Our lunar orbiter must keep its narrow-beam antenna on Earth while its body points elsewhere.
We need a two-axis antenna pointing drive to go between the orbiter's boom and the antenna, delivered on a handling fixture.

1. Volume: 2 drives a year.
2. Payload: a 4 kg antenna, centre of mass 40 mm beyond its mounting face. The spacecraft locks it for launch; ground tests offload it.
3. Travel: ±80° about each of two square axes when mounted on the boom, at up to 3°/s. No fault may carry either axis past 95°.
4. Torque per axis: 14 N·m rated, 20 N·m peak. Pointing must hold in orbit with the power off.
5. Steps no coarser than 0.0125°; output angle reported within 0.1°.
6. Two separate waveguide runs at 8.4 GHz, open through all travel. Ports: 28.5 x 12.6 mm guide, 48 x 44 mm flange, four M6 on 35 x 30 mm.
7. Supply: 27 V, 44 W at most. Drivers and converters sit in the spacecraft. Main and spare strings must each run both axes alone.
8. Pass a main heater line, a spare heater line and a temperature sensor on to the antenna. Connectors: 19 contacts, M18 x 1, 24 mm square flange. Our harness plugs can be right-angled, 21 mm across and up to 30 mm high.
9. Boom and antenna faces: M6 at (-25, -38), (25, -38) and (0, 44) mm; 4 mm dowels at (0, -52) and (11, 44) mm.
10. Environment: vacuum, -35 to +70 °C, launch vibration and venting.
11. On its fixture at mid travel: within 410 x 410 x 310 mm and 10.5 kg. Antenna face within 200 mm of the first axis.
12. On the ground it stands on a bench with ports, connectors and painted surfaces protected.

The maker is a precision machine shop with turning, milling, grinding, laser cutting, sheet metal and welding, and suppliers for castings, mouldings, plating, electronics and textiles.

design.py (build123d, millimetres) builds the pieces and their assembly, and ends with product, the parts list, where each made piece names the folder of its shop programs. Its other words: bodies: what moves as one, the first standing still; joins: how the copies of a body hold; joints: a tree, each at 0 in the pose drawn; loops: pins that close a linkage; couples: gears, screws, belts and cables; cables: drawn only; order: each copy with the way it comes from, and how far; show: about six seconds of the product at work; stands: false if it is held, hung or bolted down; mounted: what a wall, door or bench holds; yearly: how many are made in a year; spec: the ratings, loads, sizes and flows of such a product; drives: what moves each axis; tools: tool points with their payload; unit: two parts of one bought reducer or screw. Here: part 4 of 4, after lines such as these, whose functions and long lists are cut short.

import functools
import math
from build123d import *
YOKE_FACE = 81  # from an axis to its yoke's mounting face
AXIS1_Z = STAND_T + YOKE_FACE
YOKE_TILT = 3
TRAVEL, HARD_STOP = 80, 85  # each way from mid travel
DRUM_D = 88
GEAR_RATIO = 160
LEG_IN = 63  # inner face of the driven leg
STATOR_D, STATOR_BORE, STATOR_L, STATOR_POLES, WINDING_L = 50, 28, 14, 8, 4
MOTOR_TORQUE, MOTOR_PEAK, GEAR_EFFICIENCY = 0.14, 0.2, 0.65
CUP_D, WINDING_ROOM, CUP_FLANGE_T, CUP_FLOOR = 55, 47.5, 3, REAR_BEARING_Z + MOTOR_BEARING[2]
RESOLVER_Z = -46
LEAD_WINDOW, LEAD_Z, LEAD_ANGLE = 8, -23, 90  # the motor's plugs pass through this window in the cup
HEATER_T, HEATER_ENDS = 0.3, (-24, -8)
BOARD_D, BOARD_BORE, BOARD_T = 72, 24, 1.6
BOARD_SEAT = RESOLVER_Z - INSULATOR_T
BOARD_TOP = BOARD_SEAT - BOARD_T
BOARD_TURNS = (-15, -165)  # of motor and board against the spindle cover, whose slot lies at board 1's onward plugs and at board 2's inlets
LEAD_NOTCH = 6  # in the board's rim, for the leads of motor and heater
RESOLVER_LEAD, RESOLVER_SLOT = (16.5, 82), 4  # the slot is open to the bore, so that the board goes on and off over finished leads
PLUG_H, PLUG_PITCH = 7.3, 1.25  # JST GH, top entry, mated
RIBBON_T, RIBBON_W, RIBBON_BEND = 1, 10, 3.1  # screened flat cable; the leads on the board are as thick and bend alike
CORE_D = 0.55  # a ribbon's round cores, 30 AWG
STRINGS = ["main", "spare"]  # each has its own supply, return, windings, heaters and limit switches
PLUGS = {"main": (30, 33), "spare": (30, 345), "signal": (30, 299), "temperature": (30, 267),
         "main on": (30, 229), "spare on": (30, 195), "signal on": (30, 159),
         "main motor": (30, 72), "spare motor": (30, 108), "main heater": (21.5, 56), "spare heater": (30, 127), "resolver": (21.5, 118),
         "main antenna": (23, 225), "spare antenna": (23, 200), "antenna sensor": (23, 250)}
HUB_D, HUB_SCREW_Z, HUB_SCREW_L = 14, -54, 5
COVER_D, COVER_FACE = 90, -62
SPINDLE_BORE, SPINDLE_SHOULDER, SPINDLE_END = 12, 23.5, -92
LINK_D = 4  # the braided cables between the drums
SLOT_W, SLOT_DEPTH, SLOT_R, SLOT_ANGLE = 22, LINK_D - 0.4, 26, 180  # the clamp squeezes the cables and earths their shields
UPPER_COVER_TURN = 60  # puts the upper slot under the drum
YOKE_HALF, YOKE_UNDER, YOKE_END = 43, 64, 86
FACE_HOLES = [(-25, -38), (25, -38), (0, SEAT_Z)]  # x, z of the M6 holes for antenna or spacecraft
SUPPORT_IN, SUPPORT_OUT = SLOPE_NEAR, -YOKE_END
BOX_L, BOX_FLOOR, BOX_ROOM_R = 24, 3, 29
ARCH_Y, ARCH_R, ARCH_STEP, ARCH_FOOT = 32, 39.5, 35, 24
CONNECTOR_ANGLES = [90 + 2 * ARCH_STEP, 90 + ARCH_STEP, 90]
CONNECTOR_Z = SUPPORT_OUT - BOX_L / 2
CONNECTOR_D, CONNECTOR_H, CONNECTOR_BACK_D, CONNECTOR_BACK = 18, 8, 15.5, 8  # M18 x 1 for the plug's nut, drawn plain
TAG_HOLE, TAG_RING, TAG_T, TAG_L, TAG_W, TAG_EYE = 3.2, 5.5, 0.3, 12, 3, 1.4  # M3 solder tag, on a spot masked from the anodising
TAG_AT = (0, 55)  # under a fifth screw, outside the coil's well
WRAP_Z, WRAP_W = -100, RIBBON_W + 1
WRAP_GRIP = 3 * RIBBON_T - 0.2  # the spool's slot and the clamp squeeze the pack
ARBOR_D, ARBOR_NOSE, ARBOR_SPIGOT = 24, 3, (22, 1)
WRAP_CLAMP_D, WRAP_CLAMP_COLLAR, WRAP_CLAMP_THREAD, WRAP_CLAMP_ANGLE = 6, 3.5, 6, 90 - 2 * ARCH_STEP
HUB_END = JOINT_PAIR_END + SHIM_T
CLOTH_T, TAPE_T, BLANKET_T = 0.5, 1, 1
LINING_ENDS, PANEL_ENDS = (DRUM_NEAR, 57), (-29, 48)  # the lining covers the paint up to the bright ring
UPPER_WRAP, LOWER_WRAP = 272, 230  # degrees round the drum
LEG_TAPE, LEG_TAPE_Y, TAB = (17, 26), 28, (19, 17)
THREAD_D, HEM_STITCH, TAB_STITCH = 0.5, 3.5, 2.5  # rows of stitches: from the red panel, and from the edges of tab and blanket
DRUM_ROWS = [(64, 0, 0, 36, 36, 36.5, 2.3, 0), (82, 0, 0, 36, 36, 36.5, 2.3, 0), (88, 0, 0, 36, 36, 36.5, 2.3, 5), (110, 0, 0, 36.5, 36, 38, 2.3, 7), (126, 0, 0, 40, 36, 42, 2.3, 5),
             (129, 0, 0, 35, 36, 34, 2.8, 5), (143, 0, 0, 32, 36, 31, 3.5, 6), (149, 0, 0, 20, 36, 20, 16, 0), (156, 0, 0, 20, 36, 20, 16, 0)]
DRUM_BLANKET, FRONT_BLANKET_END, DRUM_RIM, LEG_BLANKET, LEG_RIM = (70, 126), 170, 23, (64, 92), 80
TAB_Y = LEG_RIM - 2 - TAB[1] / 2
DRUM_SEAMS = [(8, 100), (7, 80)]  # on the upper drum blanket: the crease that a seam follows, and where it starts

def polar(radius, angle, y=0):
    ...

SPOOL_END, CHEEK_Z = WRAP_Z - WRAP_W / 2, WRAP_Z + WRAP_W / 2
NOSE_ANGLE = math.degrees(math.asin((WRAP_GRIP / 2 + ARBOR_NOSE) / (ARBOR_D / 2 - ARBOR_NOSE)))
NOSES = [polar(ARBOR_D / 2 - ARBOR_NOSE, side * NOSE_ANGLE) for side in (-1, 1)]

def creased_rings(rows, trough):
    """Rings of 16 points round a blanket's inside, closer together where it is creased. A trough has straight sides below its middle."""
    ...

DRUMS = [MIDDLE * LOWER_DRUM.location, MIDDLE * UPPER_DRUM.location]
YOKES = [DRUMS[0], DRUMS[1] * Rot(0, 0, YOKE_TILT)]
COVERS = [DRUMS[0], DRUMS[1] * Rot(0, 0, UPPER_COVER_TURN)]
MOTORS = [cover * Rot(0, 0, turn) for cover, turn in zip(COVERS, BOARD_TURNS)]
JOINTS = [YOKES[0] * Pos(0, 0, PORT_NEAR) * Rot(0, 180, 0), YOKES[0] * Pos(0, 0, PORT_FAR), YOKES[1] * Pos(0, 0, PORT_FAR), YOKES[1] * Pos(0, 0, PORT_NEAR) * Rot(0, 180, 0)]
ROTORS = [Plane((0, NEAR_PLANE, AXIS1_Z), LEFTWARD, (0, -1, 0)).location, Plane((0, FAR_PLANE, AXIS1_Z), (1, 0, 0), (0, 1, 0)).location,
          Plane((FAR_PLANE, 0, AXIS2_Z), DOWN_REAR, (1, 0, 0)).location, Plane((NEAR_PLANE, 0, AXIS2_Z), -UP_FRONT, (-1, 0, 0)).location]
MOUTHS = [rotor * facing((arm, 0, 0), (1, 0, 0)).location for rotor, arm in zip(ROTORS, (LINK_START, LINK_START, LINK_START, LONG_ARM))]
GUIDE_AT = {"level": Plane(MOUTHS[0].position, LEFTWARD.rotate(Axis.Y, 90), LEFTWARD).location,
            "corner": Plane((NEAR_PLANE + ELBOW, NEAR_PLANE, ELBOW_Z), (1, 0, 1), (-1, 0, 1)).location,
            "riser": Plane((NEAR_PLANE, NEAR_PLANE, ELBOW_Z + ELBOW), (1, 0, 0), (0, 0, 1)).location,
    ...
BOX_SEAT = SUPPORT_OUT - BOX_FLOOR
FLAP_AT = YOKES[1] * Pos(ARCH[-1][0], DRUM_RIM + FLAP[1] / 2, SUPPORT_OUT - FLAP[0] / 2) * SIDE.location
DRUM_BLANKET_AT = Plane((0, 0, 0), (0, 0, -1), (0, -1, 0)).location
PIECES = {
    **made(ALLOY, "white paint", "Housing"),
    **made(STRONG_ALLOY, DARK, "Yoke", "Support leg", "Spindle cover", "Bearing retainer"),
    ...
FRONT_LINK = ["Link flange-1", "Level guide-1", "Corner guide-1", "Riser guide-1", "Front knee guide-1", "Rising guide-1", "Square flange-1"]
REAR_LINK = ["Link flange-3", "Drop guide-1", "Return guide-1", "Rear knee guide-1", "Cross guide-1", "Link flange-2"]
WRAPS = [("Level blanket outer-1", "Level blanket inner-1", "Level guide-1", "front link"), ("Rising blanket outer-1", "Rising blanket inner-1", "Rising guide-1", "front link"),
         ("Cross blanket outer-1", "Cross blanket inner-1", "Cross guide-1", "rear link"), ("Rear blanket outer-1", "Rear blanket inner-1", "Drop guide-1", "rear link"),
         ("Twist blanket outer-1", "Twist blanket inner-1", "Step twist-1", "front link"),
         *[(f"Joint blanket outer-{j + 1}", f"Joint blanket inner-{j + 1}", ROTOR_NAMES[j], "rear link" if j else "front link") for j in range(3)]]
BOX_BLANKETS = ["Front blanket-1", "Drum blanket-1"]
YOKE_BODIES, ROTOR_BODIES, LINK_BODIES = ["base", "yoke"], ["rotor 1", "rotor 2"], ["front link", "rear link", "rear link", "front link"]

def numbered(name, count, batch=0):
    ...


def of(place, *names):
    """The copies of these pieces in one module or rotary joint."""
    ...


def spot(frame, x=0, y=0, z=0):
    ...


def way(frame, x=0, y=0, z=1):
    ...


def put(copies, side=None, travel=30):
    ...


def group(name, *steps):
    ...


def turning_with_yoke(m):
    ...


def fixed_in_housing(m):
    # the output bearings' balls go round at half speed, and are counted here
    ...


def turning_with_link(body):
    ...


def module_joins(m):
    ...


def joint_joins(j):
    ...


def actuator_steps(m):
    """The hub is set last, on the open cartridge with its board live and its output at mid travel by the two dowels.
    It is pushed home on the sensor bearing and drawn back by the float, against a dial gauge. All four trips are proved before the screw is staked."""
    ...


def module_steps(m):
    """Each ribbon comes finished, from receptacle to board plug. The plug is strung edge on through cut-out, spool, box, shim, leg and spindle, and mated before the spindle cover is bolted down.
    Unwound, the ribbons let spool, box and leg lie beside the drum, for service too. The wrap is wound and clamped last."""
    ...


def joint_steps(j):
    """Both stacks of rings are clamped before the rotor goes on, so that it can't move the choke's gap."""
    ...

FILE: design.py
def link_steps(name, copies, headings, mouths):
    """A link is welded up from its long last guide, knee first. Each seam is then at the end of a straight open tube, through which it is backed by a copper plug, dressed and inspected.
    The flanges go on last, in a jig that sets both, and the link goes in between its two rotors on the slant."""
    slant = Vector(way(MOUTHS[mouths[0]])) + Vector(way(MOUTHS[mouths[1]]))
    guides = [put(copy, way(GUIDE_AT[heading], z=-1), 20) for copy, heading in zip(copies[-3:0:-1], headings[-2::-1])]
    flanges = [put(copies[0], way(GUIDE_AT[headings[0]], z=-1), 20), put(copies[-1], way(GUIDE_AT[headings[-1]]), 20)]
    return [group(name, put(copies[-2]), *guides, *flanges), put(f"@{name}", [round(v, 5) for v in slant.normalized()], 20)]


BELOW, ABOVE = [0, 0, -1], [0, 0, 1]
ORDER = [*actuator_steps(0), *actuator_steps(1), put("Housing-1"), *module_steps(0), *module_steps(1), *[step for j in range(4) for step in joint_steps(j)],
         put("Step twist-1", way(MOUTHS[3]), 15), *link_steps("front link", FRONT_LINK, ("level", "corner", "riser", "front knee", "rising"), (0, 3)),
         put("Twist shim-1", way(ROTORS[3]), 50), put(numbered("Twist screw", 4), way(MOUTHS[3]), 40),
         *link_steps("rear link", REAR_LINK, ("drop", "return", "rear knee", "cross"), (1, 2)),
         *[step for j in range(3) for step in (put(of(j, "Flange shim"), way(ROTORS[j]), 35), put(of(j, "Flange screw"), way(MOUTHS[j]), 15))],
         group("fixture", put("Fixture plate-1"), put(numbered("Fixture dowel", 2), ABOVE, 10), put("Steady bar-1", ABOVE, 10), put(numbered("Bar washer", 2), ABOVE, 10), put(numbered("Bar bolt", 2), ABOVE)),
         put("@fixture", BELOW), put(numbered("Fixture screw", len(FACE_HOLES)), BELOW),
         *[put(name, way(YOKES[m], side, 0, 0), 10) for m in (0, 1) for side, name in zip((-1, 1), of(m, "Leg tape"))],
         *[put(f"Edge tape-{k + 1}", way(YOKES[1], side, 0, 0), 10) for k, side in enumerate((-1, 1))],
         *[{"put": [name], "in_place": "wound"} for name in [*BOX_BLANKETS, "End blanket-1", *numbered("Leg blanket", 2), *[half for wrap in WRAPS for half in wrap[1::-1]]]],
         *[put(f"Loop tab-{k + 1}", way(YOKES[1], side, 0, 0), 10) for k, side in enumerate((-1, 1))], put("Blanket flap-1", way(FLAP_AT), 10),
         *[{"put": [f"{drum} {layer}-1"], "in_place": "tied"} for drum in ("Lower", "Upper") for layer in ("lining", "panel", "tie")]]

# ---------------------------------------------------------------- harness
def onward(lines):
    """The same lines of the next axis."""
    return [f"NEXT_{line}" for line in lines]


def string_pins(string):
    limits, coils, (rail, ground, heater, antenna) = ([f"{string.upper()}_{line}" for line in lines] for lines in (("CW", "CCW"), ("A+", "A-", "B+", "B-"), ("27V", "GND", "HEATER", "ANTENNA")))
    passed_on = onward(limits + coils) + ["CHASSIS", ground, rail]
    return {string: passed_on + limits + coils, f"{string} on": passed_on[::-1], f"{string} motor": coils[::-1], f"{string} heater": [heater, ground], f"{string} antenna": [antenna, ground, "CHASSIS"]}


# What each plug's contacts carry. The link cables take board 1's "next" lines to board 2's own; board 2's onward plugs stay open.
RESOLVER_LINES, TEMPERATURES = ["EXC+", "EXC-", "SIN+", "SIN-", "COS+", "COS-"], ["TEMP", "NEXT_TEMP", "LAST_TEMP", "TEMP_RETURN"]
PINS = {**string_pins("main"), **string_pins("spare"), "signal": onward(RESOLVER_LINES) + ["CHASSIS"] + RESOLVER_LINES, "temperature": TEMPERATURES[::-1],
        "signal on": ["CHASSIS"] + onward(RESOLVER_LINES)[::-1] + TEMPERATURES[1:], "resolver": RESOLVER_LINES[::-1], "antenna sensor": ["NEXT_TEMP", "TEMP_RETURN", "CHASSIS"]}
# the plugs on each module's ribbons, from the inside of the coil outward
WRAP_PLUGS = [[["main"], ["signal", "temperature"], ["spare"]], [["main antenna"], ["antenna sensor"], ["spare antenna"]]]
WRAP_TURNS, WRAP_R = 2, 26  # at mid travel; the coil gives over 110 degrees each way between arbor and wall
LINK_GAP, LINK_Z, LINK_END = 4.3, COVER_FACE + SLOT_DEPTH / 2, 33.5
LINK_PLUGS = [("signal on", "temperature"), ("signal on", "signal"), ("spare on", "spare"), ("main on", "main"), ("main on", "main")]  # on board 1, on board 2
EARTH_Z = CHEEK_Z + RIBBON_T
PLUG_Z = BOARD_TOP - PLUG_H
OVER_PLUGS = PLUG_Z - RIBBON_BEND  # wires leave the plugs straight up, and run at this level under the spindle cover's floor
BRAID, WIRE = "#625f58 braided metal", "white plastic"
# bonding braids across the rotary joints, from the blanket on the still side to that on the link
BRAIDS = [[(-25, -146, 119), (-17, -149, 136), (3, -152, 143), (26, -156, 135), (38, -161, 113), (36, -168, 89), (20, -179, 67), (-4, -186, 60), (-20, -190, 73)],
          [(-26, 91.5, 113), (-41, 107, 115), (-45, 134, 104), (-38, 151, 86), (-26, 147, 72), (-14, 131, 73)],
          [(91.5, -26.5, 178), (107, -43, 176), (136, -39, 191), (151, -26, 210), (146, -11, 225), (130, 1, 228)],
          [(-150, -23, 185), (-152, -34, 178), (-156, -52, 172), (-161, -66, 186), (-166, -52, 211), (-168, -24, 222), (-170, 0, 218)]]
SLEEVED_BRAID = 3  # it has a shrink sleeve on its still end


def through(body, frame, point, heading):
    return [body, spot(frame, *point), [round(v, 3) + 0 for v in way(frame, *heading)]]


def smooth(points):
    """Each point with its heading, from the one before to the one after."""
    return [(point, after - before) for before, point, after in zip(points[:1] + points, points, points[1:] + points[-1:])]


def round_axis(radius, angle, z):
    return (*polar(radius, angle), z)


def into_plug(plug, start, along=0):
    """From above the start, level over the board, and down into a plug, so far along its row of contacts."""
    end = Vector(PLUGS[plug][0], along, OVER_PLUGS).rotate(Axis.Z, PLUGS[plug][1])
    toward = (end - Vector(*start[:2], OVER_PLUGS)).normalized()
    return [(Vector(*start[:2], OVER_PLUGS) + toward * RIBBON_BEND, toward), (end - toward * RIBBON_BEND, toward), ((end.X, end.Y, PLUG_Z), (0, 0, 1))]


def wire(m, course):
    return {"d": RIBBON_T, "finish": WIRE, "through": [through("middle", MOTORS[m], *at) for at in course]}


def wrap_layer(k):
    return (k - 1) * WRAP_GRIP / 3


def wrap_cable(m, k):
    """The flat length of a ribbon, which bends only the easy way: from a connector along the box's wall and under the clamp, round the coil, and through the spool's slot."""
    layer, socket = wrap_layer(k), CONNECTOR_ANGLES[k]
    behind, clamped = ARCH_R - CONNECTOR_BACK, BOX_ROOM_R - WRAP_GRIP / 2 + layer
    wall = [(clamped - 3, a) for a in range(socket - 10, WRAP_CLAMP_ANGLE + 30, -40)] + [(clamped, WRAP_CLAMP_ANGLE), (clamped - 1, 0)]
    outer = [((*polar(behind, socket, ARCH_Y), CONNECTOR_Z), round_axis(-1, socket, 0)), *[((*polar(r, a, ARCH_Y), WRAP_Z), round_axis(1, a - 90, 0)) for r, a in wall]]
    turn, wound = (UPPER_COVER_TURN - YOKE_TILT) * m, (ARBOR_D + WRAP_GRIP) / 2
    count = 6 * WRAP_TURNS
    for n in range(count + 1):
        angle, radius = 360 * WRAP_TURNS + (turn + NOSE_ANGLE - 360 * WRAP_TURNS) * n / count, WRAP_R + (wound - WRAP_R) * n / count
        outer.append((round_axis(radius + layer, angle, WRAP_Z), round_axis(1, angle - 90, 0)))
    slot = [((x, -layer, WRAP_Z), (-1, 0, 0)) for x in (NOSES[0][0], SPINDLE_BORE / 2)]
    return {"d": RIBBON_T, "finish": WIRE, "through": [*[through(YOKE_BODIES[m], YOKES[m], *at) for at in outer[:-count // 2]], *[through("middle", YOKES[m], *at) for at in outer[-count // 2:]],
                                                       *[through("middle", COVERS[m], *at) for at in slot]]}


def loose_cores(m, k):
    """From the slot's inner end each core of a ribbon takes its own quarter circle, of 7 diameters' radius or more, into one of two rows in the bore, and goes on to its contact."""
    contacts, cores = [(plug, (pin - (len(PINS[plug]) - 1) / 2) * PLUG_PITCH) for plug in WRAP_PLUGS[m][k] for pin in range(len(PINS[plug]))], []
    for n, (plug, along) in enumerate(contacts):
        across = (n - (len(contacts) - 1) / 2) * CORE_D
        x, y, z = across / 2, (2 * (1 - k) + n % 2 - 0.5) * CORE_D, WRAP_Z + across
        bore = [((SPINDLE_BORE / 2, -wrap_layer(k), z), (-1, 0, 0)), ((x, y, z + SPINDLE_BORE / 2 - x), (0, 0, 1)), ((x, y, SUPPORT_IN), (0, 0, 1))]
        fan = into_plug(plug, tuple(Vector(HUB_D, along / 2).rotate(Axis.Z, PLUGS[plug][1])), along)
        cores.append({"d": CORE_D, "finish": WIRE, "through": [through("middle", COVERS[m], *at) for at in bore] + [through("middle", MOTORS[m], *at) for at in fan]})
    return cores


def earth_lead(m, k):
    """From the box's tag to a power connector's chassis contact, between the screw's head and the ribbons' edge."""
    eye, socket = Vector(TAG_AT[0], TAG_AT[1] - TAG_L + TAG_W / 2, BOX_SEAT - TAG_T), CONNECTOR_ANGLES[k]
    over, contact = Vector(eye.X, eye.Y, EARTH_Z), Vector(*polar(ARCH_R - CONNECTOR_BACK, socket, ARCH_Y), EARTH_Z)
    toward = (contact - over).normalized()
    course = [(eye, (0, 0, -1)), (over + toward * (eye.Z - EARTH_Z), toward), (contact, round_axis(1, socket, 0))]
    return {"d": RIBBON_T, "finish": "#7a9a30 plastic", "through": [through(YOKE_BODIES[m], YOKES[m], *at) for at in course]}


def link_cable(place):
    """From drum to drum: out under one clamp, up beside the neck, and in under the other. place counts from the bundle's middle."""
    across = place * LINK_GAP
    ends = [[(cover * Rot(0, 0, SLOT_ANGLE), (x, across, LINK_Z), (1, 0, 0)) for x in (LINK_END, 43)] for cover in COVERS]
    beside = [(Location(), (-55.5, -47.5, AXIS1_Z + 2 + across), (0, 1, 0.3)), (Location(), (-47 - 2.5 * place, -27 + 2 * place, 127), (0, 0.2, 1))]
    return {"d": LINK_D, "finish": BRAID, "through": [through("middle", *at) for at in ends[0] + beside] + [through("middle", frame, point, [-v for v in heading]) for frame, point, heading in ends[1][::-1]]}


def link_tail(m, place, plug):
    """The braid ends under the clamp, and its cores go on to their plug."""
    slot = SLOT_ANGLE - BOARD_TURNS[m]
    start, inward = Vector(LINK_END, place * LINK_GAP, LINK_Z).rotate(Axis.Z, slot), Vector(round_axis(-1, slot, 0))
    if not place:
        return wire(m, [(start, inward), (round_axis(*PLUGS[plug], PLUG_Z), (0, 0, 1))])
    return wire(m, [(start, inward), *into_plug(plug, tuple(start + inward * RIBBON_BEND))])


def lead(m, plug, start, heading, way_through):
    """From a winding or heater, through a notch of the board, and over to its plug."""
    along = [(round_axis(*way_through, z), (0, 0, -1)) for z in (BOARD_SEAT, PLUG_Z)]
    return wire(m, [(start, heading), *along, *into_plug(plug, polar(*way_through))])


def own_leads(m):
    notch = BOARD_D / 2 - LEAD_NOTCH / 4
    sides = list(zip(STRINGS, (-1, 1)))
    motor = [lead(m, f"{string} motor", round_axis(STATOR_D / 2 - 2, LEAD_ANGLE + 2 * side, LEAD_Z + 1), round_axis(1, LEAD_ANGLE, 0), (notch, LEAD_ANGLE + 0.9 * side)) for string, side in sides]
    heater = [lead(m, f"{string} heater", round_axis(CUP_D / 2 + 1, LEAD_ANGLE + 12 * side, HEATER_ENDS[0] + 2), (0, 0, -1), (notch, LEAD_ANGLE + 2.7 * side)) for string, side in sides]
    return [*motor, *heater, lead(m, "resolver", round_axis(*RESOLVER_LEAD, RESOLVER_Z), (0, 0, -1), RESOLVER_LEAD)]


def hem_stitches(m, z):
    radius, wrap = DRUM_D / 2 + CLOTH_T + THREAD_D / 2, (LOWER_WRAP, UPPER_WRAP)[m]
    angles = [90 + wrap * k / 8 for k in range(-4, 5)]
    return {"d": THREAD_D, "finish": "#bdbab4 fabric", "through": [through("middle", DRUMS[m], round_axis(radius, a, z), round_axis(1, a + 90, 0)) for a in angles]}


def stitch_row(frame, start, end, finish):
    return {"d": THREAD_D, "finish": finish, "through": [through("yoke", frame, point, Vector(end) - Vector(start)) for point in (start, end)]}


def yoke_stitches(side):
    """On one side of the upper yoke: up both edges of the loop tab, and along the leg blanket's hem."""
    skin, middle = YOKE_HALF + BLANKET_T + THREAD_D / 2, (LEG_IN + YOKE_END) / 2
    low, high = TAB_Y - TAB[1] / 2, TAB_Y + TAB[1] / 2
    tab = [stitch_row(YOKES[1], *[(side * (skin + TAPE_T), y, middle + edge * (TAB[0] / 2 - TAB_STITCH)) for y in (low + TAB_STITCH, high - TAB_STITCH)], "#9a3a3a fabric") for edge in (-1, 1)]
    return [*tab, stitch_row(YOKES[1], *[(side * skin, y, LEG_BLANKET[0] + TAB_STITCH) for y in (0, low - TAB_STITCH)], "#6b5a18 fabric")]


def blanket_seam(crease, start):
    """Along one of the upper drum blanket's creases, up to its end."""
    inside = [ring[crease] for ring in creased_rings(DRUM_ROWS, True) if start <= ring[0].X <= DRUM_BLANKET[1]]
    points = [p + Vector(0, p.Y, p.Z).normalized() * (BLANKET_T + THREAD_D) for p in inside]
    return {"d": THREAD_D, "finish": "#6b5a18 fabric", "through": [through("yoke", YOKES[1] * DRUM_BLANKET_AT, *at) for at in smooth(points)]}


def braid(j):
    course, still = smooth([Vector(p) for p in BRAIDS[j]]), 2 if j == SLEEVED_BRAID else 1
    return {"d": 3, "finish": "#b5b2aa braided metal", "through": [through(YOKE_BODIES[j // 2] if k < still else LINK_BODIES[j], Location(), *at) for k, at in enumerate(course)]}


def braid_sleeve(j):
    start, towards = (Vector(p) for p in BRAIDS[j][:2])
    return {"d": 4, "finish": "#5c2415 plastic", "through": [through(YOKE_BODIES[j // 2], Location(), point, towards - start) for point in (start, towards)]}


CABLES = [*[wrap_cable(m, k) for m in (0, 1) for k in range(3)], *[core for m in (0, 1) for k in range(3) for core in loose_cores(m, k)], *[earth_lead(m, k) for m in (0, 1) for k in (0, 2)],
          *[link_cable(k - 2) for k in range(len(LINK_PLUGS))], *[link_tail(m, k - 2, plugs[m]) for m in (0, 1) for k, plugs in enumerate(LINK_PLUGS)], *own_leads(0), *own_leads(1),
          *[braid(j) for j in range(4)], braid_sleeve(SLEEVED_BRAID),
          *[hem_stitches(m, z) for m in (0, 1) for z in (PANEL_ENDS[0] - HEM_STITCH, PANEL_ENDS[1] + HEM_STITCH)], *yoke_stitches(-1), *yoke_stitches(1), *[blanket_seam(*seam) for seam in DRUM_SEAMS]]

AXES = [{"at": spot(drum), "axis": way(drum)} for drum in DRUMS]
RATED, PEAK = (math.floor(torque * GEAR_RATIO * GEAR_EFFICIENCY) for torque in (MOTOR_TORQUE, MOTOR_PEAK))
product = {
    "name": "Two-axis antenna pointing drive", "yearly": 2, "pieces": PIECES,
    "bodies": {"base": ["Fixture plate-1", *turning_with_yoke(0)],
               "middle": ["Housing-1", *fixed_in_housing(0), *fixed_in_housing(1), *[f"{drum} {layer}-1" for drum in ("Lower", "Upper") for layer in ("lining", "panel", "tie")]],
               "yoke": [*turning_with_yoke(1), *numbered("Edge tape", 2), *numbered("Loop tab", 2), "End blanket-1", "Blanket flap-1"],
               **{body: of(m, "Motor shaft", "Motor rotor", "Key", "Circlip", "Wave generator", "Motor bearing inner ring") for m, body in enumerate(ROTOR_BODIES)},
               "front link": [*FRONT_LINK, "Step twist-1", "Twist shim-1", *of(0, "Flange shim", "Flange screw"), *numbered("Twist screw", 4), *turning_with_link("front link")],
               "rear link": [*REAR_LINK, *of(1, "Flange shim", "Flange screw"), *of(2, "Flange shim", "Flange screw"), *turning_with_link("rear link")]},
    "joins": [*module_joins(0), *module_joins(1), *[join for j in range(4) for join in joint_joins(j)],
              *[[a, b, "weld"] for link in (FRONT_LINK, REAR_LINK) for a, b in zip(link, link[1:])],  # pulsed TIG, each seam cooled before the next; the flanges are lapped flat afterwards
              *[join for outer, inner, host, _ in WRAPS for join in ([inner, host, "glue"], [outer, inner, "sew"])],  # the inner half is taped on
              *[[pin, "Fixture plate-1", "press"] for pin in numbered("Fixture dowel", 2)],
              *[[tape, "Yoke-2", "glue"] for tape in numbered("Edge tape", 2)], *[[tab, "Leg blanket-2", "sew"] for tab in numbered("Loop tab", 2)],
              ["Blanket flap-1", "Drum blanket-1", "sew"], ["End blanket-1", "Drum blanket-1", "sew"],
              *[join for drum in ("Lower", "Upper") for join in ([f"{drum} tie-1", "Housing-1", "tie"], [f"{drum} lining-1", f"{drum} tie-1", "sew"], [f"{drum} panel-1", f"{drum} lining-1", "sew"])]],
    # Limit switches trip 1 to 4.3 degrees beyond each range, and the stop pins meet the dog at 5. Limits and stops are proved before the links go on.
    # The fixture is for handling: on a bench the links leave axis 1 only -18 to 25 degrees, where they could trap a hand, so with its links on it isn't powered there. Its full travel is run on a guarded pedestal, as on the spacecraft's boom.
    # Keep-out: the harness has right angle plugs, 21 across and at most 30 high on the box, whose 7 mm cables leave along the axis, away from the drum. Straight plugs would meet, and are barred.
    # Up to the hard stops of both axes, plugs and cables keep 20 from each other, 5 from the yokes and 3.5 from the fixture, through whose notch the base's two lowest cables go down together.
    # The red and white covers, caps and blanks are ground equipment and come off before flight; the upper tie's loose end brushes the support leg at the far stop.
    "joints": [{"name": "axis 1", "type": "hinge", "on": "base", "moves": "middle", **AXES[0], "range": [-TRAVEL, TRAVEL]},
               {"name": "axis 2", "type": "hinge", "on": "middle", "moves": "yoke", **AXES[1], "range": [-TRAVEL - YOKE_TILT, TRAVEL - YOKE_TILT]},
               *[{"name": body, "type": "hinge", "on": "middle", "moves": body, **axis} for body, axis in zip(ROTOR_BODIES, AXES)],
               *[{"name": f"{link} joint", "type": "hinge", "on": "base", "moves": link, "at": spot(JOINTS[j], z=HUB_END), "axis": AXES[0]["axis"]} for j, link in enumerate(LINK_BODIES[:2])]],
    "loops": [{"between": [LINK_BODIES[j], "yoke"], "at": spot(JOINTS[j], z=HUB_END), "axis": AXES[1]["axis"]} for j in (2, 3)],
    "couples": [{"follows": ROTOR_BODIES[m], "drive": f"axis {m + 1}", "ratio": sense * GEAR_RATIO, "between": of(m, "Wave generator", "Flexspline"), "unit": True} for m, sense in enumerate((1, -1))],
    "drives": [{"joint": f"axis {m + 1}", "by": of(m, "Motor stator", "Motor rotor"), "rated": RATED, "peak": PEAK, "speed": 3, "brake": False} for m in (0, 1)],
    "tools": [{"on": "Yoke-2", "at": spot(YOKES[1], y=YOKE_FACE + 40), "payload_kg": 4}],
    # Supply: a main and a spare 27 V rail from the drive electronics, a box of its own with main and spare stepper drivers, resolver converters, a current limiter on each line and the bench power cut-off.
    # One string works at a time, and the two share no rail, return, switch, plug or cable. Each actuator takes 9.6 W in its motor and 5 W in its heater, of the 22 W allowed;
    # the heat leaves through cup and output housing to the white drum.
    # Connector 1 on the base, the main string: 2 motors x 2 phases x 0.4 A; its rail and return for three heaters and four Hall switches, 0.8 A at most; four limit lines; chassis.
    # Connector 3: the same for the spare string. Each heater has a 375 mA fuse, which the rail's limiter can clear, so that a short there leaves the limit switches alive.
    # A limit line is high in range. Tripped, dead or broken it is low, and its own string's driver blocks that direction.
    # Connector 2: for each resolver its own pairs of 7 V excitation, sine and cosine, under 50 mA; three thermistors with their return; chassis. Without it, steps are counted from a limit switch.
    # Three screened ribbons, 10 x 1 with 17 cores of 30 AWG and 1 A plug contacts, lead from the connectors through the wrap, and as loose cores through the lower spindle to terminal board 1.
    # It feeds motor 1 and heater 1 by a main and a spare lead each, and resolver 1, and carries their limit switches and thermistor.
    # Five braided cables lead on to terminal board 2, which does the same for axis 2. The lines of motors, limits and resolvers end there.
    # The upper ribbons take only the antenna's lines to the three socket outlets: its main heater, its thermistor and its spare heater, each with return and chassis. Idle cores are joined to the screen.
    # The ribbons only bend, as a clock spring between spool and clamp. Their chassis cores and screens bond each box's tag to a board's screws, so no earth current crosses a bearing.
    # The last twelve are threads: the rows of stitches on hems, tabs and seams
    # No brakes: in orbit each stepper's detent holds through its reducer. Under gravity an antenna is balanced before it is fitted, since on the motors' holding current alone it drops when the power fails.
    "cables": CABLES,
    "order": ORDER,
    "show": [{"move": {"axis 1": 22, "axis 2": 65}, "seconds": 1.5}, {"move": {"axis 2": -70}, "seconds": 2}, {"move": {"axis 1": -15}, "seconds": 1.3}, {"move": {"axis 1": 0, "axis 2": 0}, "seconds": 1.2}],
    "stands": False, "mounted": ["Fixture plate-1"],  # bolted down by its ears before it is powered; at rest it stands by itself
    "spec": {"grams": 8300, "volts": 27, "watts": 44, "hot": dict.fromkeys(numbered("Film heater", 2), 35),
             "loads": [{"joint": f"axis {m + 1}", "newton_metres": PEAK} for m in (0, 1)]},
}
